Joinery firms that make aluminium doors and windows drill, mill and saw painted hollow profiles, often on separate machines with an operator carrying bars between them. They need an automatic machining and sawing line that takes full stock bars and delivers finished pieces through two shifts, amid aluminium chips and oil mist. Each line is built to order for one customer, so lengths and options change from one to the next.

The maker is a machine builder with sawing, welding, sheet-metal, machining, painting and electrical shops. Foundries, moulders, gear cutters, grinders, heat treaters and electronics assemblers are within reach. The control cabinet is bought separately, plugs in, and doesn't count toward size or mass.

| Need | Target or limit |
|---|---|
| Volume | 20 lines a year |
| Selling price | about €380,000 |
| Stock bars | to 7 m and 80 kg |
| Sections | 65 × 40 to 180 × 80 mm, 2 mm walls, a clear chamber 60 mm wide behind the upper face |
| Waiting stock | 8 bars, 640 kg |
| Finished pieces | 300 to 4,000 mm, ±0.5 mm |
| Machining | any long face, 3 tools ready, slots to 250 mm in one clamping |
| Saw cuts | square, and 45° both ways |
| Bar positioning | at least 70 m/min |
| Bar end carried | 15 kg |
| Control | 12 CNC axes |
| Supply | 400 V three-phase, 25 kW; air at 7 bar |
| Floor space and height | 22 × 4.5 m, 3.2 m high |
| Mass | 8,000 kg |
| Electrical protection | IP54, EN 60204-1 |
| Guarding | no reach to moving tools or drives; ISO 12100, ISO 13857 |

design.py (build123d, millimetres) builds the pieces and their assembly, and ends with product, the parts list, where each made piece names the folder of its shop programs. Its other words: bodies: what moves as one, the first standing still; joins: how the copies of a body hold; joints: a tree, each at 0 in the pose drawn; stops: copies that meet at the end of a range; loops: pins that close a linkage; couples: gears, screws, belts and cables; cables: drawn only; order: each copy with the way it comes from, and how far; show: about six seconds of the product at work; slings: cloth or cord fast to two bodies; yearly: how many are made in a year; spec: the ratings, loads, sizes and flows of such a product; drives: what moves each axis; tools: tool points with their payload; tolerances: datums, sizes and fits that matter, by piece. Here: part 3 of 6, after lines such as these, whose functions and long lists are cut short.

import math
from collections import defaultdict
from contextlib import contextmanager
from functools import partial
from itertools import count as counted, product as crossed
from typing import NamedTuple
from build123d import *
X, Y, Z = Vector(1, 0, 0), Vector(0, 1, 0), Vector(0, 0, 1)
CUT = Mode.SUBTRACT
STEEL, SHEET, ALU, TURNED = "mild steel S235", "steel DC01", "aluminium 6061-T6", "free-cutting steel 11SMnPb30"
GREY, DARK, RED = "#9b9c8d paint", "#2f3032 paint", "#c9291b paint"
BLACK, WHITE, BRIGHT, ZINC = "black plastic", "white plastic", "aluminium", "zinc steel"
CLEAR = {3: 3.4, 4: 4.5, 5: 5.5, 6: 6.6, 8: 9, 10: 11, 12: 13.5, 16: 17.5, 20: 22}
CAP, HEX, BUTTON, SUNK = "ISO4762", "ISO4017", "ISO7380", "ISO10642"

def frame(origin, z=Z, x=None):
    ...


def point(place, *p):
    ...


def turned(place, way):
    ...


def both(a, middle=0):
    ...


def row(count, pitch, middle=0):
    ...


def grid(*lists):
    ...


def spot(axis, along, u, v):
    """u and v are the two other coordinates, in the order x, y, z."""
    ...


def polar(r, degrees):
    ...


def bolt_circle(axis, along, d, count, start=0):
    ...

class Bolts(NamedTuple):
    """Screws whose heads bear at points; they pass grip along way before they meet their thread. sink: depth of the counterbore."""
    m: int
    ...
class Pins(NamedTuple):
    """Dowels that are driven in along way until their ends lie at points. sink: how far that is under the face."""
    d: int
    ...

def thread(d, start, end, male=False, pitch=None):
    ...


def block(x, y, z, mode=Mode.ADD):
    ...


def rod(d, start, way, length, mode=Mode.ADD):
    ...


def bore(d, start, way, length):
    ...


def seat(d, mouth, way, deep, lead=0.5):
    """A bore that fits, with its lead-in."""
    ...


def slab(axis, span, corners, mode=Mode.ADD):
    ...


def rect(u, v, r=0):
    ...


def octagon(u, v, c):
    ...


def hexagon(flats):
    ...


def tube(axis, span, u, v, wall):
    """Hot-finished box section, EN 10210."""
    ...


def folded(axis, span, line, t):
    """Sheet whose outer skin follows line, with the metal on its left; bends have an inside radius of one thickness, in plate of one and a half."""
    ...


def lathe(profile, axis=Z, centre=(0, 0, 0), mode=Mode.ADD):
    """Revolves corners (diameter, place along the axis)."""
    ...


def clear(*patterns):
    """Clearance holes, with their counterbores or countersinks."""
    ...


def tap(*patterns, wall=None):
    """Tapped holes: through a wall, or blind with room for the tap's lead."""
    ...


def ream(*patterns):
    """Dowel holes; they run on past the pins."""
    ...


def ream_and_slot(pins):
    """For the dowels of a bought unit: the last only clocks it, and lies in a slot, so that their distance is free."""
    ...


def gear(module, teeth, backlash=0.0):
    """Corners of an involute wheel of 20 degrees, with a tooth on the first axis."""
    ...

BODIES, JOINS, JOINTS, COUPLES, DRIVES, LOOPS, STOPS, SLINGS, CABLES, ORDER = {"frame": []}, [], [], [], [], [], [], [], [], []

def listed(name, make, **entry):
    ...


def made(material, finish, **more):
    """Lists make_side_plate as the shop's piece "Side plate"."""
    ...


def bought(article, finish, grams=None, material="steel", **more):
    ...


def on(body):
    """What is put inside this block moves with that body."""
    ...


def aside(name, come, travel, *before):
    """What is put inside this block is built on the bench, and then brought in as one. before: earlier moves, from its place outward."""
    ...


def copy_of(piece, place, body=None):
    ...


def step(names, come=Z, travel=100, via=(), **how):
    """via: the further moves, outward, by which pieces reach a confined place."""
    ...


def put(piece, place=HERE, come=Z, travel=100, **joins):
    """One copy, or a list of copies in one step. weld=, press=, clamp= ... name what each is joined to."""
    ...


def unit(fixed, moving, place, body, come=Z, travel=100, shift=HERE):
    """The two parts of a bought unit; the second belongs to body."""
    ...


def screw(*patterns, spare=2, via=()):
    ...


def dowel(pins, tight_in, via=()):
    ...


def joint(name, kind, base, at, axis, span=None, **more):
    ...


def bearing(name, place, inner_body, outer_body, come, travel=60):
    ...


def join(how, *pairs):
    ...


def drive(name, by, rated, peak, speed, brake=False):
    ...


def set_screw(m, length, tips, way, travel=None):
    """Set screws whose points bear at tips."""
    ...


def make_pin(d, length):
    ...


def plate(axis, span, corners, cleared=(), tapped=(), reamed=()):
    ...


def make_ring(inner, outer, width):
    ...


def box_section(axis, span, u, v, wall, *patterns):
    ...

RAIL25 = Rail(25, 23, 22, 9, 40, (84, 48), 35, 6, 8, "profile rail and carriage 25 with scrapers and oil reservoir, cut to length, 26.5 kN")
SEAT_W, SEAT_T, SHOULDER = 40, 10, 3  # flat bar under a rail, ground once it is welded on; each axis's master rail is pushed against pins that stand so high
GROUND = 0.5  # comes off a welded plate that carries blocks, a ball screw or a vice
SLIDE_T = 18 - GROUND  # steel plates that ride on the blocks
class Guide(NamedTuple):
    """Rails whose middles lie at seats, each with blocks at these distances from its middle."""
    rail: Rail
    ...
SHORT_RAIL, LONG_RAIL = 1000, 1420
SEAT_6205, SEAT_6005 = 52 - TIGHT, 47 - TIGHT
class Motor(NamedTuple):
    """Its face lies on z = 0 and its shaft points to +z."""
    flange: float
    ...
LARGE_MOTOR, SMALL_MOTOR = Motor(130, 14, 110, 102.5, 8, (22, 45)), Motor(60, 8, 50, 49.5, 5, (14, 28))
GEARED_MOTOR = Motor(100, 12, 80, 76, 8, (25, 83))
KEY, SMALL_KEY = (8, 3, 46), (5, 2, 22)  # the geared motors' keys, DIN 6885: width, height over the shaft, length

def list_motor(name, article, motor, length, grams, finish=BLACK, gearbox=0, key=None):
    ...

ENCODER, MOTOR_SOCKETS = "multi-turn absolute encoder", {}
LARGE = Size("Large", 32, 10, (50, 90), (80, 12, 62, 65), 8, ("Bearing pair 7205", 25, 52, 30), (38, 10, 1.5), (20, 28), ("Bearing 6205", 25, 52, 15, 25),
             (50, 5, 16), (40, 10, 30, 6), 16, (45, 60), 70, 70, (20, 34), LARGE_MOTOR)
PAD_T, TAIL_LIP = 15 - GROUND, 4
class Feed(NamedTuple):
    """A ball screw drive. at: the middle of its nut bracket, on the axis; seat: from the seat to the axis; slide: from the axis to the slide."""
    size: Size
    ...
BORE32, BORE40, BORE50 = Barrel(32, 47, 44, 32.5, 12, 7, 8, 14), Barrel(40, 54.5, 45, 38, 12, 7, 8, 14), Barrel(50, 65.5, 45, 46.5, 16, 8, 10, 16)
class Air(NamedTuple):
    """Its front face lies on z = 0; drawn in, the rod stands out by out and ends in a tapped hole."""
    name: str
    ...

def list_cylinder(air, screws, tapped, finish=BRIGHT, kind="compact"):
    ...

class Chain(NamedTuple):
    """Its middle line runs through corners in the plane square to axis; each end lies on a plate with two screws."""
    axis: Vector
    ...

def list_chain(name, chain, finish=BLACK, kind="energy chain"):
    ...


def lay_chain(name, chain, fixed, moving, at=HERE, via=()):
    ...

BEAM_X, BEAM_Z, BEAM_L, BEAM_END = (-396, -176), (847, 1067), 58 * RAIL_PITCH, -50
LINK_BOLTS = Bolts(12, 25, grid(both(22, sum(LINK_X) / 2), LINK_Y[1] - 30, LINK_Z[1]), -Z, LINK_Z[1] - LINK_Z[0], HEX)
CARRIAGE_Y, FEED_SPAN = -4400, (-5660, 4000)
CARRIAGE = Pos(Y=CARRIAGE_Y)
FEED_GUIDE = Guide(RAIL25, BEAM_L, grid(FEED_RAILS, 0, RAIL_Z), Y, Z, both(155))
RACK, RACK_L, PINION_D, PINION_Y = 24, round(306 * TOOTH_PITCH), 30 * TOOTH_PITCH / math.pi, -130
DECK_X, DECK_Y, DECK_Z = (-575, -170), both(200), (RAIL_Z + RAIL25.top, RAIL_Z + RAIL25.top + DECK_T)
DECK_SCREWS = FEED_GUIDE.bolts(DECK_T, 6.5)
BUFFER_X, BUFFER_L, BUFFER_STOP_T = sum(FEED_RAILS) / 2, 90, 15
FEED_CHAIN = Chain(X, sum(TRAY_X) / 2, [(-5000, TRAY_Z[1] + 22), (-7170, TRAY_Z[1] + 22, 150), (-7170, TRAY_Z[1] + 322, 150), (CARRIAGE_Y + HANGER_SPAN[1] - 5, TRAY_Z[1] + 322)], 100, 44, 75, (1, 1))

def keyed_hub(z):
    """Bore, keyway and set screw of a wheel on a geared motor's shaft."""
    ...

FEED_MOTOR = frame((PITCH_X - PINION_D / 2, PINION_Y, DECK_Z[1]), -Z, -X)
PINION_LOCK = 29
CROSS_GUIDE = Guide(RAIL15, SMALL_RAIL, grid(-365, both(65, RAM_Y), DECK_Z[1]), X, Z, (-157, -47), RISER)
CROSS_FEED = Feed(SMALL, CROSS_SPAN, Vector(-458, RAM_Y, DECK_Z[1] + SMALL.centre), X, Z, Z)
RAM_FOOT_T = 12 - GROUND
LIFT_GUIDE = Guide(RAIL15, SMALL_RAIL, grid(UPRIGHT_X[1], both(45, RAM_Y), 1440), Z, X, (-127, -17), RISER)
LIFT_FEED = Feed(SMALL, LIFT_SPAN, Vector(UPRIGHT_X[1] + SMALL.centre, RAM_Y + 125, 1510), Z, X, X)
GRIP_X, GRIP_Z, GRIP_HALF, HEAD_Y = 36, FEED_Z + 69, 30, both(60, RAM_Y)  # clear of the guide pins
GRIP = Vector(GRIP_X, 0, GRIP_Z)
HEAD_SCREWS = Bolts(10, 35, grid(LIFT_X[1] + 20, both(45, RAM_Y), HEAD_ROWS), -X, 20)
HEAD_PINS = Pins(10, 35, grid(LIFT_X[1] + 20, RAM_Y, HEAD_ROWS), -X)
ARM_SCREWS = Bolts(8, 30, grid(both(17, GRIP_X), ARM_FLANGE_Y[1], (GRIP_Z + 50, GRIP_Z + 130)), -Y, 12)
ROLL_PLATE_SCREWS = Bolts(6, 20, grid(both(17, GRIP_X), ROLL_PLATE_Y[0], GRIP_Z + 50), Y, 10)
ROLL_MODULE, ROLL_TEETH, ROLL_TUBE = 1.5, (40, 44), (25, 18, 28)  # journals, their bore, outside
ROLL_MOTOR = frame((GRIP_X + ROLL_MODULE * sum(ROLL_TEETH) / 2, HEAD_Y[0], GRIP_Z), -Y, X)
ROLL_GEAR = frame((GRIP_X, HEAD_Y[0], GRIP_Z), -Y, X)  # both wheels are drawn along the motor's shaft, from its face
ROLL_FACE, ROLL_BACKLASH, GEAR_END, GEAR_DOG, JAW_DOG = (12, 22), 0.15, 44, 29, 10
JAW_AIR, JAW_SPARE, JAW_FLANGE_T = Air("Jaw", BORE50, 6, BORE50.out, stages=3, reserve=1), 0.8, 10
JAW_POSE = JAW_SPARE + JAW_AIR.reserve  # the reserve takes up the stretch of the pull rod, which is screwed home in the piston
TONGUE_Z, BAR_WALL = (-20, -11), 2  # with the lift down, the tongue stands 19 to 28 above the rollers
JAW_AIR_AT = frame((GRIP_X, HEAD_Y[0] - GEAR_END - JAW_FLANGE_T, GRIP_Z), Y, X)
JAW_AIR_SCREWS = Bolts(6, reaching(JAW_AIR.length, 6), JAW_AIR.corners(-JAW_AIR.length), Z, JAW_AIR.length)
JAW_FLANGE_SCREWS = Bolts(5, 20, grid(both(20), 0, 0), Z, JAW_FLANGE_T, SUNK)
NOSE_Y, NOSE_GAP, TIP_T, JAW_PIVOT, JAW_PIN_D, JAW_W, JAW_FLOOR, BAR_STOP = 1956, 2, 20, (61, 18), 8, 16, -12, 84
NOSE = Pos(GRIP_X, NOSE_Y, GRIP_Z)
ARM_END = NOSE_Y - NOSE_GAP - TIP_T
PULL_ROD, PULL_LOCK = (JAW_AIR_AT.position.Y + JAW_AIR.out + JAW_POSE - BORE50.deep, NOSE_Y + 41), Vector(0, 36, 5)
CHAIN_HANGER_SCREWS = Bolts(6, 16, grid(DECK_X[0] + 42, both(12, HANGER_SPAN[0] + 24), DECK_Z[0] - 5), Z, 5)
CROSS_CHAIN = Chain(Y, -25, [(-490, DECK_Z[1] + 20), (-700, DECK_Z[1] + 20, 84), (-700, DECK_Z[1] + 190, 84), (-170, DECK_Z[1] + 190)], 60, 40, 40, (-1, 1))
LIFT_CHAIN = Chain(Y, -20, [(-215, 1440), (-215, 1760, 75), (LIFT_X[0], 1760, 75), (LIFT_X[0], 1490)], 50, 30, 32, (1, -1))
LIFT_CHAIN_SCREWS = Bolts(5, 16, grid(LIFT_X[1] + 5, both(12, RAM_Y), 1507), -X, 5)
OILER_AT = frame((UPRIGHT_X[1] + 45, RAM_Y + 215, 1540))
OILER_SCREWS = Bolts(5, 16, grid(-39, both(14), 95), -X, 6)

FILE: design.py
@made("alloy steel 42CrMo4", "bright steel")
def make_moving_jaw():
    (y, z), half, bite = JAW_PIVOT, JAW_W / 2 - 0.15, TONGUE_Z[1] + BAR_WALL
    with BuildPart() as part:
        slab(X, both(half), [(y - 2.7, 0), (y + 2.7, 0), (y + 2.7, 9.5, 3), (BAR_STOP - 2, 9.5, 5), (BAR_STOP + 6, bite), (BAR_STOP + 20, bite), (BAR_STOP + 20, 6, 10),
                             (y + 24, z + 9, 10), (y - 9, z + 9, 8), (y - 9, z - 6, 3), (y - 2.7, 8, 3)])
        rod(8, (-half, y, 0), X, 2 * half)  # the round end that the pull block moves
        bore(4.6, grid(-half, row(4, 3.2, BAR_STOP + 13), bite - 1.7), X, 2 * half)  # the sharp, hardened ridges between these flutes bite into the bar
        bore(JAW_PIN_D + 0.05, (-JAW_W, y, z), X, 2 * JAW_W)
    return part.part


@made("alloy steel 42CrMo4", "bright steel")
def make_pull_block():
    y, low = JAW_PIVOT[0], JAW_FLOOR + 0.2
    with BuildPart() as part:
        slab(X, both(JAW_W / 2 - 0.2), [(29, low), (y + 11, low), (y + 11, 4), (y + 4.15, 4), (y + 4.15, -5, 2), (y - 4.15, -5, 2), (y - 4.15, 4), (52, 4), (47, 9), (29, 9)])
        bore(6, (0, PULL_LOCK.Y, 0), Z, 9)
        tap(Bolts(10, 12, grid(0, 29, 0), Y, 0))
    return part.part


listed("Jaw pin", partial(make_pin, JAW_PIN_D, 36), bought=f"ISO2338 {JAW_PIN_D}x36")
listed("Pull rod", partial(make_pin, 10, PULL_ROD[1] - PULL_ROD[0]), bought="threaded rod M10, 8.8, cut to length", material="steel", finish=ZINC, grams=1000,
       threads=[thread(10, (0, 0, 0), (0, 0, PULL_ROD[1] - PULL_ROD[0]), True)])


def build_carriage(rack):
    at = CARRIAGE
    with on("feeder"):
        for b in FEED_GUIDE.blocks[::-1]:
            put("Rail block 25", [at * p * Pos(X=b) for p in FEED_GUIDE.places()], -Y, CARRIAGE_Y + b - BEAM_END + 3 * BEAM_L + 50)
        with aside("carriage deck", Z, 100):
            put("Carriage deck", at)
            put("Chain hanger", at, -Z, 20)
            screw(CHAIN_HANGER_SCREWS.at(at))
        screw(DECK_SCREWS.at(at))
        place = at * FEED_MOTOR
        with aside("feeder drive", Z, 100):
            motor = unit("Feeder servo case", "Feeder servo shaft", place, "feeder pinion")
            with on("feeder pinion"):
                pinion = put("Feeder pinion", place, -Z, 70)
                set_screw(6, 8, [point(place, 0, GEARED_MOTOR.shaft[0] / 2, PINION_LOCK)], turned(place, -Y))
        screw(GEARED_MOTOR.screws().at(place))
        joint("feeder", "slide", "frame", (BUFFER_X, CARRIAGE_Y, DECK_Z[0]), Y, FEED_SPAN)
        joint("feeder pinion", "hinge", "feeder", place.position, Z)
        COUPLES.append({"follows": "feeder pinion", "drive": "feeder", "ratio": -360 / (math.pi * PINION_D), "between": [pinion, rack], "unit": True})
        drive("feeder", motor, 800, 2400, 1333)
        put("Rail riser", [at * p for p in CROSS_GUIDE.places()])
        CROSS_GUIDE.fit("gripper cross", at)
        CROSS_FEED.fit("gripper cross", 500, 167, at)
    with on("gripper cross"):
        with aside("ram", Z, 100):
            foot = put("Ram foot", at)
            ram = put("Ram", at, weld=foot)
            upright = put("Upright", at, X, weld=ram)
            gusset = put("Ram gusset", at, weld=[ram, upright])
            put("Cross chain shelf", at, -Y, weld=ram)
            put("Lift chain shelf", at, -Y, weld=gusset)
        screw(CROSS_GUIDE.bolts(RAM_FOOT_T).at(at), CROSS_FEED.bolts(RAM_FOOT_T).at(at))
        put("Rail riser", [at * p for p in LIFT_GUIDE.places()], X)
        LIFT_GUIDE.fit("gripper lift", at)
        LIFT_FEED.fit("gripper lift", 800, 167, at, brake=True, turn=180)
        put("Oiler", at * OILER_AT, X)
        screw(OILER_SCREWS.at(at * OILER_AT))
    with on("gripper lift"):
        slide = put("Lift plate", at, X)
        screw(LIFT_GUIDE.bolts(15, 7).at(at), LIFT_FEED.bolts(15, 5.5).at(at))
        put("Lift chain tab", at, X)
        screw(LIFT_CHAIN_SCREWS.at(at))
        with aside("gripper", X, 150):
            jaw = build_gripper(at)
        screw(HEAD_SCREWS.at(at))
        dowel(HEAD_PINS.at(at), slide)
    lay_chain("Feeder chain", FEED_CHAIN, "frame", "feeder")
    lay_chain("Cross chain", CROSS_CHAIN, "feeder", "gripper cross", at)
    lay_chain("Lift chain", LIFT_CHAIN, "gripper cross", "gripper lift", at)
    return jaw


def build_gripper(at):
    roll, nose = "gripper roll", at * NOSE
    head = put("Gripper head", at)
    with aside("gripper arm", Y, 40):
        arm = put("Gripper arm", at)
        put("Arm rib", at, weld=[arm, put("Arm flange", at, -Y, weld=arm)])
        tip = put("Arm tip", at, Y, weld=arm)
    screw(ARM_SCREWS.at(at))
    with on(roll), aside("roll tube", Y, NOSE_Y + 100):
        spindle = put("Roll tube", at)
        journals = put("Rear roll journal", at, -Y, 30, weld=spindle), put("Front roll journal", at, Y, 30, weld=spindle)
        front = bearing("Bearing 6005", at * frame(GRIP + Y * (ARM_END + TIP_T), -Y), roll, "gripper lift", Y)
    rear = bearing("Bearing 6005", at * frame(GRIP + Y * HEAD_Y[0], Y), roll, "gripper lift", -Y)
    join("press", (rear[1], head), (front[1], tip), (journals[0], rear[0]), (journals[1], front[0]))
    put("Roll motor plate", at, -Y)
    screw(ROLL_PLATE_SCREWS.at(at))
    mesh = Rot(Z=180 / ROLL_TEETH[1])
    motor = unit("Roll servo case", "Roll servo shaft", at * ROLL_MOTOR, "roll pinion", Y, 40, mesh)
    screw(SMALL_MOTOR.screws().at(at * ROLL_MOTOR))
    with on("roll pinion"):
        place = at * ROLL_MOTOR * mesh
        pinion = put("Roll pinion", place, -Y, 40)
        set_screw(6, 8, [point(place, 0, SMALL_MOTOR.shaft[0] / 2, 26)], turned(place, -Y))
    with on(roll):
        put("Jaw spacer", nose * frame((0, 0, 0), -Y), Y, 40)
        wheel = put("Roll gear", at * ROLL_GEAR, -Y, 50)
        jaw = put("Fixed jaw", nose, Y, 40)
        put("Dog screw", [Pos(point(at * ROLL_GEAR, 0, ROLL_TUBE[0] / 2, GEAR_DOG)), nose * Pos(0, JAW_DOG, ROLL_TUBE[0] / 2)], Z, 24)
        put("Jaw cylinder flange", at * JAW_AIR_AT, -Y, 20)
        screw(JAW_FLANGE_SCREWS.at(at * JAW_AIR_AT))
        with on("jaw pull"):
            put("Pull block", nose, Z, 40)
            put("Pull rod", at * frame(GRIP + Y * PULL_ROD[0], Y), -Y, NOSE_Y + 100)
            set_screw(6, 8, [point(nose, PULL_LOCK)], -Z, 30)
        JAW_AIR.fit("jaw pull", at * JAW_AIR_AT, JAW_POSE, travel=30)
        screw(JAW_AIR_SCREWS.at(at * JAW_AIR_AT))
        with on("jaw"):
            put("Moving jaw", nose, Z, 40)
        put("Jaw pin", nose * frame((-18, *JAW_PIVOT), X), X, 40, press=jaw)
    joint(roll, "hinge", "gripper lift", point(at, GRIP + Y * HEAD_Y[0]), Y, (-90, 90))
    joint("roll pinion", "hinge", "gripper lift", (at * ROLL_MOTOR).position, Y)
    joint("jaw", "hinge", roll, point(nose, 0, *JAW_PIVOT), X)
    COUPLES.append({"follows": "roll pinion", "drive": roll, "ratio": -ROLL_TEETH[0] / ROLL_TEETH[1], "between": [pinion, wheel]})
    LOOPS.append({"between": ["jaw pull", "jaw"], "type": "slot", "at": list(point(nose, 0, JAW_PIVOT[0], 0)), "axis": [1, 0, 0], "along": [0, 0, 1]})
    drive(roll, motor, 20, 45, 90)
    return jaw


# ================================================================ central base
# Base and portal are drawn about the portal's middle in x, the slides about the ring's height, the ring about its axis.
PORTAL, RING_X, RING_Z = Pos(X=50), 110, 1150
LIFT = PORTAL * Pos(Z=RING_Z)
RING = LIFT * Pos(X=RING_X)
TRACK, BASE_BOX, BASE_Z, BASE_WALL = 565, both(80), (60, 220), 12.5
BASE_Y, BRIDGE_SILL_Y, BRIDGE_X = (100, 2300), (1315, 1475), (-910, 910)
BASE_RUNGS = (180, 1640, 2220)
BASE_FEET = grid(both(TRACK), (180, 2220), 5) + grid(both(830), 1395, 5)
MILL_X_GUIDE = Guide(RAIL25, SHORT_RAIL, grid(both(TRACK), 1000, BASE_Z[1] + SEAT_T), Y, Z, both(215))
SOLE_PLATE_Z = (BASE_Z[1] + SEAT_T + RAIL25.top, BASE_Z[1] + SEAT_T + RAIL25.top + SLIDE_T)
MILL_X = Feed(LARGE, both(160), Vector(0, 1000, SOLE_PLATE_Z[0] - LARGE.drop), Y, Z, Z)
X_CHAIN = Chain(X, -695, [(1040, 140), (760, 140, 87), (760, SOLE_PLATE_Z[1] + 28, 87), (1040, SOLE_PLATE_Z[1] + 28)], 160, 40, 50, (1, -1))
list_chain("Portal chain", X_CHAIN)
# A fixed deck over the portal's sole keeps the chips off the X drive; the pan on it is lifted out through the front door.
CHIP_DECK_X, CHIP_DECK_Y, CHIP_DECK_Z, CHIP_RIM = both(400), (222, 1460), 299, 319
DECK_BEARERS, PAN_X, PAN_Y = (232, 1445), both(395), (255, 800)
CHIP_DECK_SCREWS = Bolts(5, 12, grid(both(350), 0, CHIP_DECK_Z + 2), -Z, 2, BUTTON)


def base_tube(axis, span, across, feet=(), tapped=()):
    with BuildPart() as part:
        tube(axis, span, across, BASE_Z, BASE_WALL)
        if feet:
            bore(22, feet, Z, BASE_Z[0] + BASE_WALL)
        tap(*tapped, wall=BASE_WALL)
    return part.part


@made(STEEL, GREY)
def make_front_base_side():
    return base_tube(Y, (BASE_Y[0], BRIDGE_SILL_Y[0]), BASE_BOX, grid(0, BASE_RUNGS[0], 0))


@made(STEEL, GREY)
def make_rear_base_side():
    return base_tube(Y, (BRIDGE_SILL_Y[1], BASE_Y[1]), BASE_BOX, grid(0, BASE_RUNGS[2], 0))


@made(STEEL, GREY)
def make_bridge_sill():
    return base_tube(X, BRIDGE_X, BRIDGE_SILL_Y, grid(both(830), 1395, 0))


@made(STEEL, GREY)
def make_base_rung():
    return base_tube(X, both(TRACK - BASE_BOX[1]), BASE_BOX, tapped=[LINK_BOLTS.at(PORTAL.inverse() * Pos(Y=-BASE_RUNGS[0]))])


@made(STEEL, GREY)
def make_drive_bed():
    top = MILL_X.at.Z - LARGE.centre - PAD_T
    return box_section(Y, (BASE_RUNGS[0] + BASE_BOX[1], BRIDGE_SILL_Y[0]), both(50), (top - 40, top), 4)


@made(STEEL, GREY)
def make_deck_post():
    with BuildPart() as part:
        block(both(15), both(8), (BASE_Z[1], CHIP_DECK_Z))
        tap(CHIP_DECK_SCREWS._replace(points=grid(0, 0, CHIP_DECK_Z + 2)))
    return part.part


def channel(span, low, high):
    """The line of a sheet that is folded into a U."""
    return [(span[0], high), (span[0], low), (span[1], low), (span[1], high)]


@made(SHEET, GREY)
def make_chip_deck():
    with BuildPart() as part:
        folded(Y, CHIP_DECK_Y, channel(CHIP_DECK_X, CHIP_DECK_Z, CHIP_RIM), 2)
        clear(CHIP_DECK_SCREWS.at(*[Pos(Y=y) for y in DECK_BEARERS]))
    return part.part


@made(SHEET, GREY)
def make_chip_pan():
    with BuildPart() as part:
        folded(X, PAN_X, channel(PAN_Y, CHIP_DECK_Z + 2, CHIP_RIM), 1.5)
    return part.part


@made(STEEL, GREY)
def make_portal_chain_bracket():
    (y, z), x = X_CHAIN.corners[-1], PORTAL.position.X - TRACK - BASE_BOX[1]
    top = z - X_CHAIN.height / 2
    return plate(Z, (top - 8, top), rect((X_CHAIN.middle - 85, x), (y - 45, y + 10)), tapped=[X_CHAIN.screws(-1)])


# ================================================================ milling portal and slides
RING_Y, DRUM_Y, GEAR_Y, RACE_Y, CROSS_Y = (600, 625), (625, 695), (695, 745), (705, 755), (755, 780)
YOKE_Y = (CROSS_Y[1] + RAIL25.top + SEAT_T, CROSS_Y[1] + RAIL25.top + SEAT_T + 100)  # the lift slide's two tubes
SIDE_Y = (YOKE_Y[1], YOKE_Y[1] + SLIDE_T)
COLUMN_Y, COLUMN_TOP, SPINE = both(80, SIDE_Y[1] + RAIL25.top + SEAT_T + 80), 2050, both(70)
PORTAL_SOLE_X, PORTAL_SOLE_Y = both(TRACK + 95), (740, 1260)
YOKE_Z, YOKE_X = 320, both(TRACK + 60)
MILL_Z_GUIDE = Guide(RAIL25, SHORT_RAIL, grid(both(TRACK), COLUMN_Y[0] - SEAT_T, RING_Z), Z, -Y, both(220))
MILL_Z = Feed(LARGE, (-202, 200), Vector(0, SIDE_Y[1] + LARGE.drop, RING_Z + 470), -Z, -Y, -Y)
MILL_Y_GUIDE = Guide(RAIL25, SHORT_RAIL, grid(0, YOKE_Y[0] - SEAT_T, both(YOKE_Z)), X, -Y, both(250, RING_X))
MILL_Y = Feed(LARGE, (-311, 91), Vector(RING_X, CROSS_Y[1] + LARGE.drop, YOKE_Z + 50 + PAD_T + LARGE.centre), X, Z, -Y)
TO_LIFT, TO_RING = Pos(Z=-RING_Z), Pos(X=-RING_X)
RING_MODULE, RING_TEETH, RING_BACKLASH, PINION_FACE, RING_BORE, RING_D = 4, (200, 20), 0.15, (36, 82), 520, 800
RING_MOTOR = frame((0, CROSS_Y[1], -RING_MODULE * sum(RING_TEETH) / 2), -Y, X)
RING_PINION = RING_MOTOR * Rot(Z=180 / RING_TEETH[1])
RACE_BOLTS = Bolts(10, 55, bolt_circle(Y, RACE_Y[0] + 12, 640, 12, 15), Y, 38, sink=12)
RING_BOLTS = Bolts(10, 110, bolt_circle(Y, RING_Y[0], 740, 8, 22.5), Y, DRUM_Y[1] - RING_Y[0], HEX)
# The bearing slides toward the pinion on its upper dowel, in a slot, until the mesh is set; then the lower one is reamed in. So are the ring plate's, once it runs true.
RACE_PINS = Pins(10, 35, bolt_circle(Y, RACE_Y[1] - 15, 640, 2, -90), Y, RACE_Y[1] - RACE_Y[0] - 15)
RING_PINS = Pins(12, 120, tuple(spot(Y, RING_Y[0], *polar(370, angle)) for angle in (0, 225)), Y)
Y_CHAIN = Chain(Y, 870, [(280, -YOKE_Z - 65), (530, -YOKE_Z - 65, 50), (530, -YOKE_Z - 167, 50), (RING_X + 90, -YOKE_Z - 167)], 50, 30, 32, (-1, -1))
list_chain("Slide chain", Y_CHAIN)
Y_BRACKET_SCREWS = Bolts(6, 20, grid(105, CROSS_Y[1] + 6, (-410, -385)), -Y, 6)
Z_CLAMPS = [PORTAL * frame((x, sum(y) / 2, RING_Z + YOKE_Z), -X, Z) for x, y in ((-TRACK - BASE_BOX[1], COLUMN_Y), (YOKE_X[0], SIDE_Y))]  # the lift slide's leads hang between these
SENSOR_BOX_AT = Pos(355, COLUMN_Y[1] - 80, COLUMN_TOP)
SENSOR_BOX_SCREWS = Bolts(5, 12, grid(both(118), 0, 4), -Z, 4, BUTTON)
DRUM_R, DRUM_T, POST_D = 388, 3, 30
LEAD_HOLE, DRUM_HOLES, PLATE_HOLE = 24, row(4, 6, 180), Vector(156, RING_Y[0], 293)  # each spindle's lead and hose pass the drum and the plate
SLEWING = "slewing ring bearing, four-point contact, lip sealed, 600 x 808 x 60, outside teeth module 4, 200 teeth"


@made(STEEL, GREY)
def make_portal_sole():
    with BuildPart() as part:
        slab(Z, SOLE_PLATE_Z, rect(PORTAL_SOLE_X, PORTAL_SOLE_Y, 20))
        for x in both(270):
            slab(Z, SOLE_PLATE_Z, rect(both(170, x), (850, 1150), 40), CUT)
        clear(MILL_X_GUIDE.bolts(SLIDE_T), MILL_X.bolts(SLIDE_T))
    return part.part


@made(SHEET, GREY)
def make_way_cover():
    """It runs with the portal, over the rail's front end."""
    with BuildPart() as part:
        folded(Y, (PORTAL_SOLE_Y[0] - 410, PORTAL_SOLE_Y[0]), channel((50, -50), SOLE_PLATE_Z[1] - 2, BASE_Z[1] + 15), 3)
    return part.part


@made(STEEL, GREY)
def make_portal_column():
    return box_section(Z, (SOLE_PLATE_Z[1], COLUMN_TOP), BASE_BOX, COLUMN_Y, BASE_WALL)

@made(STEEL, GREY)
def make_portal_gusset():
    z = SOLE_PLATE_Z[1]
    return plate(X, both(6), [(830, z), (COLUMN_Y[0], z), (COLUMN_Y[0], z + 270), (COLUMN_Y[0] - 20, z + 270), (830, z + 20)])


@made(STEEL, GREY)
def make_portal_beam():
    with BuildPart() as part:
        tube(X, (SPINE[1], TRACK - BASE_BOX[1]), (COLUMN_Y[1] - 140, COLUMN_Y[1] - 20), (COLUMN_TOP - 120, COLUMN_TOP), 8)
        tap(SENSOR_BOX_SCREWS.at(SENSOR_BOX_AT), wall=8)
    return part.part


@bought("fieldbus input box IP65, 24 V 3 W, sixteen sensor inputs", "#e6e4da plastic", 900, "PC")
def make_sensor_box():
    with BuildPart() as part:
        slab(Z, (0, 4), rect(both(126), both(20), 5))
        slab(Z, (0, 75), rect(both(108), both(48), 6))
        slab(Z, (75, 95), rect(both(110), both(50), 8))  # lid
        clear(SENSOR_BOX_SCREWS)
    return part.part


@made(STEEL, DARK)
def make_portal_spine():
    y, z = MILL_Z.at.Y + LARGE.centre - GROUND, (1320, COLUMN_TOP)
    with BuildPart() as part:
        tube(Z, z, SPINE, (y, y + 70), 8)
        block(SPINE, (y, y + GROUND), z, CUT)  # the ball screw's seat is ground with the rail seats
        tap(*MILL_Z.screws(), wall=8)
    return part.part


@made(STEEL, GREY)
def make_yoke_tube():
    with BuildPart() as part:
        tube(X, YOKE_X, YOKE_Y, both(50), 8)
        tap(Y_CHAIN.screws(0).at(Pos(Z=YOKE_Z)), wall=8)
    return part.part


@made(STEEL, ZINC)
def make_slide_chain_bracket():
    z = Y_CHAIN.corners[-1][1] - Y_CHAIN.height / 2 - 6
    with BuildPart() as part:
        folded(X, both(20, Y_BRACKET_SCREWS.points[0].X), [(CROSS_Y[1], -372), (CROSS_Y[1], z), (Y_CHAIN.middle + 28, z)], 6)
        clear(Y_BRACKET_SCREWS)
        tap(Y_CHAIN.screws(-1).at(TO_RING), wall=6)
    return part.part


@made(STEEL, GREY)
def make_yoke_side():
    bolts = MILL_Z_GUIDE._replace(seats=grid(0, COLUMN_Y[0] - SEAT_T, 0)).bolts(SLIDE_T)
    return plate(Y, SIDE_Y, rect(both(60), both(YOKE_Z + 35), 10), [bolts])


@made(STEEL, GREY)
def make_yoke_horn():
    return plate(Y, SIDE_Y, [(-110, YOKE_Z - 35, 5), (110, YOKE_Z - 35, 5), (110, YOKE_Z + 50), (50, 510, 10), (-50, 510, 10), (-110, YOKE_Z + 50)], [MILL_Z.bolts(SLIDE_T).at(TO_LIFT)])


@made(ALU, "#a9aaa2 paint")
def make_cross_slide():
    half = [(70, -505, 15), (170, -370, 20), (390, -370, 30), (390, 370, 30), (150, 370, 20), (50, 505, 15)]
    with BuildPart() as part:
        slab(Y, CROSS_Y, half + [(-u, v, r) for u, v, r in half[::-1]])
        bore(596, (0, CROSS_Y[0], 0), Y, 25)
        bore(GEARED_MOTOR.pilot, RING_MOTOR.position, -Y, 25)
        clear(MILL_Y_GUIDE.bolts(25, 7).at(TO_RING), MILL_Y.bolts(25, 9).at(TO_RING))
        tap(RACE_BOLTS, GEARED_MOTOR.screws().at(RING_MOTOR), Y_BRACKET_SCREWS, wall=25)
        ream_and_slot(RACE_PINS)
    return part.part


@bought(SLEWING, "blackened steel", 32000, "alloy steel 42CrMo4")
def make_slewing_inner_ring():
    with BuildPart() as part:
        lathe(rect((600, 689.8), RACE_Y), Y)
        clear(RACE_BOLTS)
        ream(RACE_PINS)
    return part.part


@bought(SLEWING, "blackened steel", 46000, "alloy steel 42CrMo4", threads=RING_BOLTS.threads(22))
def make_slewing_gear_ring():
    with BuildPart() as part:
        slab(Y, GEAR_Y, gear(RING_MODULE, RING_TEETH[0], 0.1))
        bore(690, (0, GEAR_Y[0], 0), Y, 50)
        bore(RING_BOLTS.m, [p + Y * RING_BOLTS.grip for p in RING_BOLTS.points], Y, 22)
        ream(RING_PINS)
    return part.part


@made("alloy steel 42CrMo4", "blackened steel")
def make_ring_pinion():
    with BuildPart() as part:
        slab(Z, PINION_FACE, gear(RING_MODULE, RING_TEETH[1], RING_BACKLASH))
        rod(44, (0, 0, 22), Z, 14)
        keyed_hub(PINION_LOCK)
    return part.part


@made(STEEL, DARK)
def make_drum_post():
    with BuildPart() as part:
        lathe(rect((RING_PINS.d, POST_D), DRUM_Y), Y)
    return part.part


@made(STEEL, DARK)
def make_cable_drum():
    with BuildPart() as part:
        lathe(rect((2 * (DRUM_R - DRUM_T), 2 * DRUM_R), (DRUM_Y[0] + 2, DRUM_Y[1] - 2)), Y)
        for angle in DRUM_HOLES:
            bore(LEAD_HOLE, Y * sum(DRUM_Y) / 2, spot(Y, 0, *polar(1, angle)), DRUM_R)
    return part.part


# ================================================================ electrospindles on their slides
# Drawn upright over the ring's axis, withdrawn.
SPINDLE_ANGLES = (0, -45, 45, 180)
SPINDLE_PLACES = [Rot(Y=a) for a in SPINDLE_ANGLES]
SPINDLE_GUIDE = Guide(RAIL25, 330, grid(0, RING_Y[0], 435), Z, -Y, (-10, 95), engaged=12)
SADDLE_Y, SPINDLE_R, SPINDLE_HALF = (RING_Y[0] - RAIL25.top - 15, RING_Y[0] - RAIL25.top), (350, 590), 70
SPINDLE_Y, TOOL_R, NOSE_R, CUTTER_D = SADDLE_Y[0] - 65, 175, (238, 254), 8
SPINDLE_SCREWS = Bolts(6, 25, grid(both(78), SADDLE_Y[0] - 12, (385, 555)), Y, 12)
ADVANCE, ADVANCE_X, ADVANCE_HALF = Air("Advance", BORE40, 110, 22, lock=True), 115, BORE40.side / 2
LUG_Z = (SPINDLE_R[0] + 30, SPINDLE_R[0] + 48)  # so far out that two neighbours can both be advanced
ADVANCE_AT = frame((ADVANCE_X, RING_Y[0] - ADVANCE_HALF, LUG_Z[1] + ADVANCE.out), -Z, X)
ADVANCE_SCREWS = Bolts(6, 60, (Vector(19, ADVANCE_HALF - 6.5, -7), Vector(-19, ADVANCE_HALF - 6.5, 7 - ADVANCE.length)), -Y, BORE40.side - 6.5, sink=6.5)
LUG_SCREWS = Bolts(5, 20, grid(both(12, ADVANCE_X), SADDLE_Y[0] + 5, sum(LUG_Z) / 2), Y, 10, sink=5)
LUG_ROD_SCREW = Bolts(8, 30, grid(ADVANCE_X, RING_Y[0] - ADVANCE_HALF, LUG_Z[0]), Z, 18)
# Each rail lies against two pins in the plate, each saddle with two against its blocks, and each spindle is dowelled to its saddle
RAIL_PINS = Pins(5, 12, grid(RAIL25.width / 2 + 2.5, RING_Y[0] - SHOULDER, (315, 555)), Y)
BLOCK_PINS = Pins(5, 12, grid(RAIL25.block[1] / 2 + 2.5, SADDLE_Y[0] + 7, tuple(SPINDLE_GUIDE.seats[0].Z + b for b in SPINDLE_GUIDE.blocks)), Y, 7)
SPINDLE_PINS = Pins(5, 12, (Vector(-78, SADDLE_Y[0] - 6, 535), Vector(78, SADDLE_Y[0] - 6, 405)), Y, 6)
MIST_AT = Vector(-55, sum(SADDLE_Y) / 2, SPINDLE_R[0])  # a nozzle under each saddle sprays its cutter
list_cylinder(ADVANCE, ADVANCE_SCREWS, False, kind="free-mount")
TOOL_SET = "preset tool: HSS end mill 8 x 80 with one flute, in an ER 32 collet with its nut M40 x 1.5"
SPINDLE = "electrospindle motor 5.6 kW, 24000 rpm, 2.2 N m, air cooled, ER 32, with thermistor and speed encoder"


@made(ALU, "#d5d6da paint")
def make_ring_plate():
    with BuildPart() as part:
        with BuildSketch(Plane.XZ.offset(-RING_Y[1])) as face:
            Circle(RING_D / 2)
            with Locations(*[Rot(Z=-a) * Pos(50, 457) for a in SPINDLE_ANGLES]):
                RectangleRounded(190, 300, 15)
            fillet([v for v in face.vertices() if abs(math.hypot(v.X, v.Y) - RING_D / 2) < 0.01 and abs(v.Y) > 1], 12)
            Circle(RING_BORE / 2, mode=CUT)
        extrude(amount=RING_Y[1] - RING_Y[0])
        bore(LEAD_HOLE, [point(p, PLATE_HOLE) for p in SPINDLE_PLACES], Y, 25)
        clear(RING_BOLTS)
        tap(*[b.at(p) for p in SPINDLE_PLACES for b in (SPINDLE_GUIDE.screws(), ADVANCE_SCREWS.at(ADVANCE_AT))], wall=25)
        ream(RING_PINS, RAIL_PINS.at(*SPINDLE_PLACES))
    return part.part


@made(ALU, BRIGHT)
def make_spindle_saddle():
    low, high = SPINDLE_R
    with BuildPart() as part:
        slab(Y, SADDLE_Y, [(-86, low, 5), (86, low, 5), (ADVANCE_X + 20, LUG_Z[0], 5), (ADVANCE_X + 20, LUG_Z[1] + 2, 5), (86, LUG_Z[1] + 12, 10), (86, high, 5), (-86, high, 5)])
        clear(SPINDLE_GUIDE.bolts(15, 6.5), LUG_SCREWS)
        tap(SPINDLE_SCREWS, wall=15)
        tap(Bolts(6, 8, (MIST_AT,), Z, 0))
        ream(BLOCK_PINS)
        ream_and_slot(SPINDLE_PINS)
    return part.part


@made(ALU, BRIGHT)
def make_saddle_lug():
    with BuildPart() as part:
        block(both(20, ADVANCE_X), (SADDLE_Y[1], RING_Y[0] - 13), LUG_Z)
        clear(LUG_ROD_SCREW)
        tap(LUG_SCREWS)
    return part.part


@bought("oil mist nozzle with stud M6 and a bendable spout 6 x 110", "brass", 40, "brass", threads=[thread(6, (0, 0, 0), (0, 0, 8), True)])
def make_cutter_nozzle():
    with BuildPart() as part:
        rod(6, (0, 0, 0), Z, 8)
        slab(Z, (-34, 0), hexagon(12))
        rod(6, (0, 0, -28), Vector(33, -47, -97).normalized(), 110)
    return part.part


@bought(SPINDLE, "#dcdde0 paint", 10500, "aluminium")
def make_spindle_case():
    low, high = SPINDLE_R
    with BuildPart() as part:
        slab(Z, (low, high - 14), octagon(both(SPINDLE_HALF), (SPINDLE_Y - 65, SADDLE_Y[0]), 7))
        slab(Z, (high - 14, high), rect(both(SPINDLE_HALF + 2), (SPINDLE_Y - 67, SADDLE_Y[0]), 8))  # fan cowl
        block(both(86), (SADDLE_Y[0] - 12, SADDLE_Y[0]), (low + 15, high - 15))
        block(both(38), (SPINDLE_Y - 65, SPINDLE_Y - 62), (high - 90, high - 35), CUT)  # recess of the rating plate
        lathe([(0, low), (92, low), (92, low - 45), (66, low - 55), (66, low - 80), (0, low - 80)], Z, (0, SPINDLE_Y, 0))
        rod(24, (SPINDLE_HALF - 5, SPINDLE_Y, high - 60), X, 25)  # plug
        bore(40.2, (0, SPINDLE_Y, low - 80), Z, 260)
        clear(SPINDLE_SCREWS)
        ream(SPINDLE_PINS)
    return part.part


def nose_thread(male):
    return thread(40, (0, SPINDLE_Y, NOSE_R[0]), (0, SPINDLE_Y, NOSE_R[1] + 4 * male), male, 1.5)


@bought(SPINDLE, "blackened steel", 2500, threads=[nose_thread(True)])
def make_spindle_rotor():
    with BuildPart() as part:
        lathe([(0, NOSE_R[1] + 12), (32, NOSE_R[1] + 12), (32, NOSE_R[0]), (40, NOSE_R[0]), (40, 529), (0, 529)], Z, (0, SPINDLE_Y, 0))
    return part.part


@bought(TOOL_SET, "blackened steel", 310, threads=[nose_thread(False)])
def make_collet():
    low, high = NOSE_R
    with BuildPart() as part:
        lathe([(CUTTER_D, low - 10), (42, low - 10), (50, low - 4), (50, high), (40, high), (40, low), (32, low), (32, high + 10), (CUTTER_D, high + 10)], Z, (0, SPINDLE_Y, 0))
    return part.part


@bought(TOOL_SET, "bright steel", 28)
def make_end_mill():
    with BuildPart() as part:
        rod(CUTTER_D, (0, SPINDLE_Y, TOOL_R), Z, 80)
        slab(Z, (TOOL_R, TOOL_R + 30), [(0, SPINDLE_Y), (CUTTER_D, SPINDLE_Y), (0, SPINDLE_Y + CUTTER_D)], CUT)  # its flute is drawn straight
    return part.part


# ================================================================ the ring's energy chain and its two wheels, about the portal
WHEELS, WHEEL_D, WHEEL_Y, CHAIN_PLATE_Y = grid((-716, -250), 0, 2100), 170, (618, 694), (718, 730)
CHAIN_POST_X, CHAIN_LOOP_Z = (-1130, -1070), 1000  # the loop sinks or rises 640 as the ring turns half round; a second turn lies on the first


def round_corner(centre, r, start, end):
    """The corner that takes a line round a circle, between two angles."""
    u, v = polar(r / math.cos(math.radians(start - end) / 2), (start + end) / 2)
    return centre[0] + u, centre[1] + v, r


_wheel, _drum, _left = WHEEL_D / 2 + 24, DRUM_R + 21, WHEELS[0].X - WHEEL_D / 2 - 24
_away = Vector(WHEELS[1].X - RING_X, WHEELS[1].Z - RING_Z)
_leaves = math.degrees(math.atan2(_away.Y, _away.X) - math.acos((_drum - _wheel) / _away.length))  # where the chain leaves the drum
_end = Vector(RING_X, RING_Z) + Vector(polar(_drum, _leaves - 180)) + Vector(polar(135, _leaves - 270))
RING_CHAIN = Chain(Y, 660, [(CHAIN_POST_X[1] + 20, 1960), (CHAIN_POST_X[1] + 20, CHAIN_LOOP_Z, 110), (_left, CHAIN_LOOP_Z, 110), (_left, WHEELS[0].Z + _wheel, _wheel),
                            round_corner((WHEELS[1].X, WHEELS[1].Z), _wheel, 90, _leaves), round_corner((RING_X, RING_Z), _drum, _leaves, _leaves - 90),
                            round_corner((RING_X, RING_Z), _drum, _leaves - 90, _leaves - 180), (_end.X, _end.Y)], 60, 40, 50, (1, 1))
list_chain("Ring chain", RING_CHAIN, "#2a1d1a plastic", "energy chain with reverse bend radius, R100 both ways,")
CHAIN_POST_SCREWS = Bolts(8, 110, grid(sum(CHAIN_POST_X) / 2, CHAIN_PLATE_Y[0] - 100, (1985, 2030)), Y, 100)
CHAIN_GUIDE_SCREWS = Bolts(8, 30, grid(-890, CHAIN_PLATE_Y[0] - 20, (1975, 2030)), Y, 20)
WHEEL_BOLT = Bolts(12, 25, grid(0, CHAIN_PLATE_Y[1], 0), -Y, 12, HEX)
WHEEL_BEARING_Y, RIM_SEAT, RIM_Y = (634, 649), WHEEL_D + 2, (WHEEL_Y[0] + 2, WHEEL_Y[0] + 10)  # the flange is pressed on from behind, up to a lip
AXLE_END_BOLT = Bolts(8, 16, grid(0, WHEEL_BEARING_Y[0] - 4, 0), Y, 4, HEX)


@made(STEEL, GREY)
def make_wheel_arm():
    return box_section(Y, (CHAIN_PLATE_Y[1], COLUMN_Y[1] - 140), both(40, -420), (1955, 2035), 4)


@made(STEEL, "#6f7068 paint")
def make_wheel_plate():
    corners = [(CHAIN_POST_X[0], 1945, 8), (-200, 1945, 8), (-200, 2145, 8), (-770, 2145, 8), (-860, 2055), (CHAIN_POST_X[0], 2055, 8)]
    return plate(Y, CHAIN_PLATE_Y, corners, [WHEEL_BOLT.at(*[Pos(p) for p in WHEELS])], [CHAIN_POST_SCREWS, CHAIN_GUIDE_SCREWS])


@made(TURNED, ZINC)
def make_wheel_axle():
    end, shoulder, d = WHEEL_BEARING_Y[0] + 0.5, WHEEL_BEARING_Y[1], 25.01  # k5; the end washer clamps the inner ring
    with BuildPart() as part:
        lathe([(0, end), (23, end), (d, end + 1), (d, shoulder), (32, shoulder), (32, CHAIN_PLATE_Y[0]), (0, CHAIN_PLATE_Y[0])], Y)
        tap(WHEEL_BOLT, AXLE_END_BOLT)
    return part.part


@made(STEEL, ZINC)
def make_axle_end_washer():
    return make_ring(CLEAR[8], 32, AXLE_END_BOLT.grip)


@made(ALU, "black anodised")
def make_chain_wheel():
    (front, back), (lip, step_y), stop = WHEEL_Y, RIM_Y, WHEEL_BEARING_Y[1]
    with BuildPart() as part:
        lathe([(54, front), (RIM_SEAT + 4, front), (RIM_SEAT + 4, lip), (RIM_SEAT, lip), (RIM_SEAT, step_y), (WHEEL_D, step_y + 1), (WHEEL_D, back), (146, back), (146, stop + 8),
               (44, stop + 8), (44, stop), (SEAT_6205, stop), (SEAT_6205, front + 1)], Y)
    return part.part


@made(ALU, "white paint")
def make_wheel_flange():
    front, back = RIM_Y
    with BuildPart() as part:
        lathe([(RIM_SEAT - 0.1, front), (216, front), (220, front + 2), (220, back), (RIM_SEAT + 0.9, back), (RIM_SEAT - 0.1, back - 1)], Y)
    return part.part


@made("aluminium 6063-T6", BRIGHT)
def make_chain_post():
    with BuildPart() as part:
        tube(Z, (700, 2050), CHAIN_POST_X, (CHAIN_PLATE_Y[0] - 100, CHAIN_PLATE_Y[0]), 8)
        clear(CHAIN_POST_SCREWS)
        tap(RING_CHAIN.screws(0), wall=8)
    return part.part


@made("acetal (POM)", "#1f7a5c plastic")
def make_chain_guide():
    return plate(Y, (CHAIN_PLATE_Y[0] - 20, CHAIN_PLATE_Y[0]), rect((-915, -835), (900, 2050)), [CHAIN_GUIDE_SCREWS])


DRUM_LUG = TO_RING * TO_LIFT * RING_CHAIN.links()[-1]


@made(STEEL, DARK)
def make_drum_lug():
    h = RING_CHAIN.height / 2
    return plate(Z, (h, h + 8), rect((-61.6, 0), both(30)), tapped=[RING_CHAIN.screws(-1).at(RING_CHAIN.links()[-1].inverse())])


def build_base():
    """Returns the tubes on which posts stand."""
    at = PORTAL
    sill = put("Bridge sill", at)
    fronts = put("Front base side", [at * Pos(X=x) for x in both(TRACK)], weld=sill)
    rears = put("Rear base side", [at * Pos(X=x) for x in both(TRACK)], weld=sill)
    rungs = [put("Base rung", at * Pos(Y=y), Z, 200, weld=sides) for y, sides in zip(BASE_RUNGS, (fronts, rears, rears))]
    MILL_X.pads(put("Drive bed", at, Z, 200, weld=[rungs[0], sill]), at)
    for place, side in zip(MILL_X_GUIDE.places(), fronts):
        put("Short rail seat", at * place, weld=side)
    for foot, under in zip(BASE_FEET, (fronts[0], rears[0], fronts[1], rears[1], sill, sill)):
        put("Foot pad", at * Pos(foot), -Z, weld=under)
    for y, under in zip(DECK_BEARERS, (rungs[0], sill)):
        put("Deck post", [at * Pos(p.X, y) for p in CHIP_DECK_SCREWS.points], weld=under)
    put("Portal chain bracket", [Pos(0, -110 * k, X_CHAIN.corners[0][1] - X_CHAIN.corners[-1][1]) for k in range(3)], -X, weld=fronts[0])
    return sill, rungs, rears


def build_mill():
    at = PORTAL
    MILL_X_GUIDE.fit("mill X", at, seat_piece="Short rail seat")
    MILL_X.fit("mill X", 3000, 500, at)
    with on("mill X"):
        with aside("portal", Z, 100, -Y * 250):
            sole = put("Portal sole", at)
            columns = put("Portal column", [at * Pos(X=x) for x in both(TRACK)], weld=sole)
            halves = [put("Portal beam", at * Pos(X=x), Z, 150, weld=c) for x, c in zip((BASE_BOX[1] - TRACK - SPINE[1], 0), columns)]
            put("Portal spine", at, Y, 200, weld=halves)
            for x, place, column in zip(both(TRACK), MILL_Z_GUIDE.places(), columns):
                put("Portal gusset", at * Pos(X=x), -Y, weld=[sole, column])
                put("Short rail seat", at * place, -Y, weld=column)
                put("Way cover", at * Pos(X=x), -Y, weld=sole)
            put("Portal chain bracket", come=-X, weld=sole)
            put("Cable clamp", Z_CLAMPS[0], -X, weld=columns[0])
            put("Wheel plate", at, -Y, weld=put("Wheel arm", at, -Y, weld=halves[0]))
        screw(MILL_X_GUIDE.bolts(SLIDE_T).at(at), MILL_X.bolts(SLIDE_T).at(at))
        put("Sensor box", at * SENSOR_BOX_AT)
        screw(SENSOR_BOX_SCREWS.at(at * SENSOR_BOX_AT))
    step([copy_of("Chip deck", at)], turn={"at": [0, CHIP_DECK_Y[1], CHIP_DECK_Z], "axis": [1, 0, 0], "angle": -35}, path=[[0, 0, 20], [0, -1300, 910]])
    screw(CHIP_DECK_SCREWS.at(*[at * Pos(Y=y) for y in DECK_BEARERS]))
    lay_chain("Portal chain", X_CHAIN, "frame", "mill X")
    with on("mill X"):
        MILL_Z_GUIDE.fit("mill Z", at, seat_piece="Short rail seat")
        MILL_Z.fit("mill Z", 5300, 500, at, brake=True)
    with on("mill Z"):
        with aside("lift slide", -Y, 150):
            tubes = put("Yoke tube", [LIFT * Pos(Z=z) for z in both(YOKE_Z)])
            sides = put("Yoke side", [LIFT * Pos(X=x) for x in both(TRACK)], Y, weld=tubes)
            put("Cable clamp", Z_CLAMPS[1], -X, weld=sides[0])
            put("Yoke horn", LIFT, Y, weld=tubes[1])
            for place, yoke in zip(MILL_Y_GUIDE.places(), tubes):
                put("Short rail seat", LIFT * place, -Y, weld=yoke)
            MILL_Y.pads(tubes[1], LIFT)
        screw(MILL_Z_GUIDE.bolts(SLIDE_T).at(at), MILL_Z.bolts(SLIDE_T).at(at))
        MILL_Y_GUIDE.fit("mill Y", LIFT, seat_piece="Short rail seat")
        MILL_Y.fit("mill Y", 3000, 500, LIFT, travel=60, turn=90)
    with on("mill Y"):
        with aside("cross slide", -Y, 330):
            put("Cross slide", RING)
            put("Slide chain bracket", RING, Y, 30)
            screw(Y_BRACKET_SCREWS.at(RING))
            motor = unit("Ring servo case", "Ring servo shaft", RING * RING_MOTOR, "ring pinion", Y, shift=RING_MOTOR.inverse() * RING_PINION)
            screw(GEARED_MOTOR.screws().at(RING * RING_MOTOR))
        screw(MILL_Y_GUIDE.bolts(25, 7).at(LIFT), MILL_Y.bolts(25, 9).at(LIFT))
        race, wheel = unit("Slewing inner ring", "Slewing gear ring", RING, "ring", -Y)
        screw(RACE_BOLTS.at(RING))
        dowel(RACE_PINS.at(RING), race, via=(-Y * 40, X * 1200))
    lay_chain("Slide chain", Y_CHAIN, "mill Z", "mill Y", LIFT)
    with on("ring pinion"):
        place = RING * RING_PINION
        pinion = put("Ring pinion", place, -Y, 70)
        set_screw(6, 8, [point(place, 0, GEARED_MOTOR.shaft[0] / 2, PINION_LOCK)], turned(place, -Y))
    joint("ring", "hinge", "mill Y", point(RING, 0, GEAR_Y[0], 0), Y, (-180, 180))
    joint("ring pinion", "hinge", "mill Y", place.position, Y)
    COUPLES.append({"follows": "ring pinion", "drive": "ring", "ratio": -RING_TEETH[0] / RING_TEETH[1], "between": [pinion, wheel]})
    drive("ring", motor, 400, 1200, 37.5, True)
    with on("ring"):
        with aside("cable drum", -Y, 100):
            drum = put("Cable drum", RING)
            put("Drum post", [RING * Pos(p.X, 0, p.Z) for p in RING_BOLTS.points + RING_PINS.points], -Y, weld=drum)
            put("Drum lug", RING * DRUM_LUG, -Y, weld=drum)
        carrier = put("Ring plate", RING, -Y)
        screw(RING_BOLTS.at(RING))
        dowel(RING_PINS.at(RING), wheel)
        dowel(RAIL_PINS.at(*[RING * place for place in SPINDLE_PLACES]), carrier)
        for k, place in enumerate(SPINDLE_PLACES):
            build_spindle(f"spindle {k + 1}", RING * place)
    with on("mill X"):
        build_chain_wheels(at)
    lay_chain("Ring chain", RING_CHAIN, "mill X", "ring", at)


def build_spindle(name, at):
    slide = f"{name} advance"
    SPINDLE_GUIDE.fit(slide, at)
    with on(slide):
        with aside(f"{name} saddle", -Y, 50):
            saddle = put("Spindle saddle", at)
            dowel(BLOCK_PINS.at(at), saddle)
            put("Cutter nozzle", at * Pos(MIST_AT), turned(at, -Z), 15)
            put("Saddle lug", at, Y, 30)
            screw(LUG_SCREWS.at(at))
        screw(SPINDLE_GUIDE.bolts(15, 6.5).at(at))
    ADVANCE.fit(slide, at * ADVANCE_AT, 0)
    screw(ADVANCE_SCREWS.at(at * ADVANCE_AT))
    with on(slide):
        screw(LUG_ROD_SCREW.at(at))
        pair = unit("Spindle case", "Spindle rotor", at, name, -Y)
        screw(SPINDLE_SCREWS.at(at))
        dowel(SPINDLE_PINS.at(at), pair[0])
    with on(name):
        unit("Collet", "End mill", at, name, turned(at, -Z), 40)
    joint(name, "hinge", slide, point(at, 0, SPINDLE_Y, SPINDLE_R[0]), turned(at, Z))
    drive(name, pair, 2.2, 3, 144000)


def build_chain_wheels(at):
    put("Chain post", at, -Y)
    put("Chain guide", at, -Y)
    screw(CHAIN_POST_SCREWS.at(at), CHAIN_GUIDE_SCREWS.at(at))
    for k, p in enumerate(WHEELS):
        name, place = f"chain wheel {k + 1}", at * Pos(p)
        with aside(name, -Y, 120):
            with on(name):
                wheel = put("Chain wheel", place)
                put("Wheel flange", place, Y, 80, press=wheel)
            rings = bearing("Bearing 6205", place * frame((0, WHEEL_BEARING_Y[1], 0), -Y), "mill X", name, -Y)
            axle = put("Wheel axle", place, Y)
            put("Axle end washer", place * frame((0, WHEEL_BEARING_Y[0], 0), -Y), -Y, 30)
            screw(AXLE_END_BOLT.at(place))
        screw(WHEEL_BOLT.at(place))
        join("press", (rings[0], axle), (rings[1], wheel))
        joint(name, "hinge", "mill X", point(place, 0, sum(WHEEL_BEARING_Y) / 2, 0), Y)


# ================================================================ saw bridge and slides
# Drawn about the swivel's axis in x; the head about the blade's middle.
SAW, BLADE_Y, BLADE_Z = Pos(X=30), 2020, 1845  # at the end of its stroke the arbor just clears the vices
SAW_HEAD = SAW * Pos(0, BLADE_Y, BLADE_Z)
BRIDGE_Y, BRIDGE_TOP, BRIDGE_LOW, BRIDGE_POST = both(50, sum(BRIDGE_SILL_Y) / 2), 2100, 1500, 830
BRIDGE = PORTAL
P_PLATE_Y = (BRIDGE_Y[1] + SEAT_T + RAIL25.top, BRIDGE_Y[1] + SEAT_T + RAIL25.top + SLIDE_T)
RISER_BOX, H_TRACK = 90, 130
H_PLATE_Y = (P_PLATE_Y[1] + RISER_BOX + SEAT_T + RAIL25.top, P_PLATE_Y[1] + RISER_BOX + SEAT_T + RAIL25.top + SLIDE_T)
HEAD_TOP, SLIDE_Z, SHELF_HALF = (370, 390), (1950, 2400), 100
SHELF_Z = (BLADE_Z + HEAD_TOP[1] + 10, BLADE_Z + HEAD_TOP[1] + 30)
SAW_P_GUIDE = Guide(RAIL25, LONG_RAIL, grid(20, BRIDGE_Y[1] + SEAT_T, (BRIDGE_LOW, BRIDGE_TOP)), X, Y, both(215, -20))
SAW_P = Feed(LARGE, (-420, 460), Vector(-215, P_PLATE_Y[0] - LARGE.drop, BRIDGE_TOP + 50 + PAD_T + LARGE.centre), X, Z, Y)
SAW_H_GUIDE = Guide(RAIL25, SHORT_RAIL, grid(both(H_TRACK), H_PLATE_Y[0] - RAIL25.top, 1800), Z, Y, (190, 450))
SAW_H = Feed(LARGE, (0, 627), Vector(0, P_PLATE_Y[1] + LARGE.centre, 2010), -Z, Y, Y)
P_CHAIN = Chain(Y, sum(BRIDGE_Y) / 2, [(-230, BRIDGE_LOW + 70), (270, BRIDGE_LOW + 70, 84), (270, BRIDGE_LOW + 240, 84), (-130, BRIDGE_LOW + 240)], 60, 40, 50, (1, -1))
CHAIN_REACH = P_PLATE_Y[0] - P_CHAIN.middle
H_CHAIN = Chain(X, -H_TRACK - RISER_BOX / 2 - CHAIN_REACH, [(1538, 1810), (1538, 1670, 74), (1688, 1670, 74), (1688, 2150)], 60, 40, 40, (1, 1))
SAW_BRACKETS = [Pos(P_CHAIN.corners[-1][0] + 15, P_CHAIN.middle, P_CHAIN.corners[-1][1] - 20),
                *[frame((H_CHAIN.middle, y + off, z - 15), -Y, -Z) for (y, z), off in zip(H_CHAIN.corners[::3], (20, -28))]]
list_chain("Bridge chain", P_CHAIN)
list_chain("Stroke chain", H_CHAIN)
SWIVEL_AT = Pos(0, BLADE_Y, SHELF_Z[1])
SWIVEL_PILOT, SWIVEL_BORE = 140, 35  # the saw motor's leads pass through the bore, and twist there
SWIVEL_SCREWS = Bolts(6, 20, bolt_circle(Z, 10, 162, 6, 30), -Z, 10)
OUTPUT_SCREWS = Bolts(8, 35, bolt_circle(Z, HEAD_TOP[0], 76, 6), Z, 20)
OUTPUT_PILOT, OUTPUT_PIN = 50, Pins(10, 35, bolt_circle(Z, HEAD_TOP[0], 76, 1, 90), Z)
SWIVEL = "hollow-shaft AC servo actuator 230 V 400 W with strain wave gear 100:1 and crossed roller bearing, 150 N m, " + ENCODER
HANGER_Y, BLADE_D, BLADE_T, FLANGE_D, BELT_SPAN = (-80, -60), 600, 4, 110, 208
WASHER_T = 1.6
SAW_MOTOR = Motor(140, 14, 80, 110, 8, (28, 56), through=HANGER_Y[1] - HANGER_Y[0] + WASHER_T)
# The motor slides in slots: down, the belt has 36 of slack and passes the pulleys' flanges; the jack screw then tensions it.
MOTOR_SLIDE, JACK_LUG_Z = (-18, 4), (111, 119)
JACK_SCREW = Bolts(8, 35, grid(0, HANGER_Y[0] - 10, BELT_SPAN - SAW_MOTOR.flange / 2 - 35), Z, 8)
SAW_MOTOR_AT = frame((0, HANGER_Y[0], BELT_SPAN), Y, X)
list_motor("Saw motor", "three-phase saw motor 400 V 3 kW, 2850 rpm, 10 N m, with brake and speed encoder", SAW_MOTOR, 240, 21000, key=KEY)
QUILL_SCREWS = Bolts(6, 25, bolt_circle(Y, HANGER_Y[0] - 12, 92, 4, 45), Y, 12)
QUILL_PILOT, QUILL_SEATS = 62, (-99, -170)  # shoulders of the arbor's two bearings
ARBOR_SPACER = (26, 32)  # bore and outside of the tube between them
BLADE_BORE, SPIGOT_END = 30, 9  # the blade hangs on 11 of spigot while its flange is off
BLADE_SCREWS = Bolts(8, 25, bolt_circle(Y, BLADE_T / 2 + 10, 70, 3, 90), -Y, BLADE_T + 10)
HOOD_Y, HOOD_R, HOOD_LOW = both(20), 318, 62
HOOD_LINE = [(HOOD_R, HOOD_LOW), (HOOD_R, 132), (132, HOOD_R), (-132, HOOD_R), (-HOOD_R, 132), (-HOOD_R, HOOD_LOW)]
HOOD_SCREWS = Bolts(8, 35, grid(both(92), HANGER_Y[0], 200), Y, 20)
SAW_PULLEY_D, SAW_BELT_Y, SAW_PULLEY_LOCK = 70, (-56, -36), -29
ARBOR_KEY_Y, SAW_KEY_Z = (-54, -26), (SAW_MOTOR.shaft[0] / 2 - 4, SAW_MOTOR.shaft[0] / 2 + KEY[1])  # DIN 6885 for a shaft of 28
BLADE_NOZZLE_AT = frame(((HOOD_R + 132) / 2, 0, (HOOD_R + 132) / 2), (1, 0, 1), Y)


@made(STEEL, GREY)
def make_bridge_post():
    return box_section(Z, (BASE_Z[1], BRIDGE_TOP - 50), BASE_BOX, BRIDGE_Y, BASE_WALL)


@made(STEEL, DARK)
def make_upper_bridge_beam():
    return box_section(X, BRIDGE_X, BRIDGE_Y, both(50, BRIDGE_TOP), BASE_WALL)


@made(STEEL, DARK)
def make_lower_bridge_beam():
    with BuildPart() as part:
        tube(X, both(BRIDGE_POST - BASE_BOX[1]), BRIDGE_Y, both(50, BRIDGE_LOW), BASE_WALL)
        tap(P_CHAIN.screws(0).at(BRIDGE.inverse() * SAW), wall=BASE_WALL)
    return part.part


@made(STEEL, DARK)
def make_saw_chain_bracket():
    return plate(Z, (-8, 0), rect(both(22), (-32, CHAIN_REACH)), tapped=[P_CHAIN.screws(-1).at(SAW_BRACKETS[0].inverse())])


@made(STEEL, DARK)
def make_saw_cross_plate():
    half = [(180, 1285, 10), (180, 1420), (255, 1450, 10), (255, 1550, 10), (180, 1580), (180, 2020), (255, 2050, 10), (255, 2300, 10)]
    with BuildPart() as part:
        slab(Y, P_PLATE_Y, half + [(-c[0], *c[1:]) for c in half[::-1]])
        slab(Y, P_PLATE_Y, rect(both(60), (1400, 2020), 30), CUT)
        clear(SAW_P_GUIDE.bolts(SLIDE_T), SAW_P.bolts(SLIDE_T))
        tap(*SAW_H.screws(), wall=SLIDE_T)
    return part.part


@made(STEEL, GREY)
def make_riser_tube():
    """Drawn under its rail, like a rail seat."""
    return box_section(X, both(SHORT_RAIL / 2), both(RISER_BOX / 2), (-SEAT_T - RISER_BOX, -SEAT_T), 8)


@made(STEEL, GREY)
def make_saw_slide_plate():
    return plate(Y, H_PLATE_Y, rect(both(H_TRACK + RISER_BOX / 2), SLIDE_Z), [SAW_H_GUIDE.bolts(SLIDE_T), SAW_H.bolts(SLIDE_T)])


@made(STEEL, GREY)
def make_swivel_shelf():
    with BuildPart() as part:
        slab(Z, SHELF_Z, [(-SHELF_HALF, H_PLATE_Y[1]), (SHELF_HALF, H_PLATE_Y[1]), (SHELF_HALF, BLADE_Y + SHELF_HALF, 50), (-SHELF_HALF, BLADE_Y + SHELF_HALF, 50)])
        seat(SWIVEL_PILOT, SWIVEL_AT.position, -Z, 20)
        tap(SWIVEL_SCREWS.at(SWIVEL_AT), wall=20)
    return part.part


@made(STEEL, GREY)
def make_shelf_gusset():
    return plate(X, both(6), [(H_PLATE_Y[1], SHELF_Z[1]), (BLADE_Y + 40, SHELF_Z[1]), (BLADE_Y + 40, SHELF_Z[1] + 25), (H_PLATE_Y[1] + 25, SLIDE_Z[1]), (H_PLATE_Y[1], SLIDE_Z[1])])
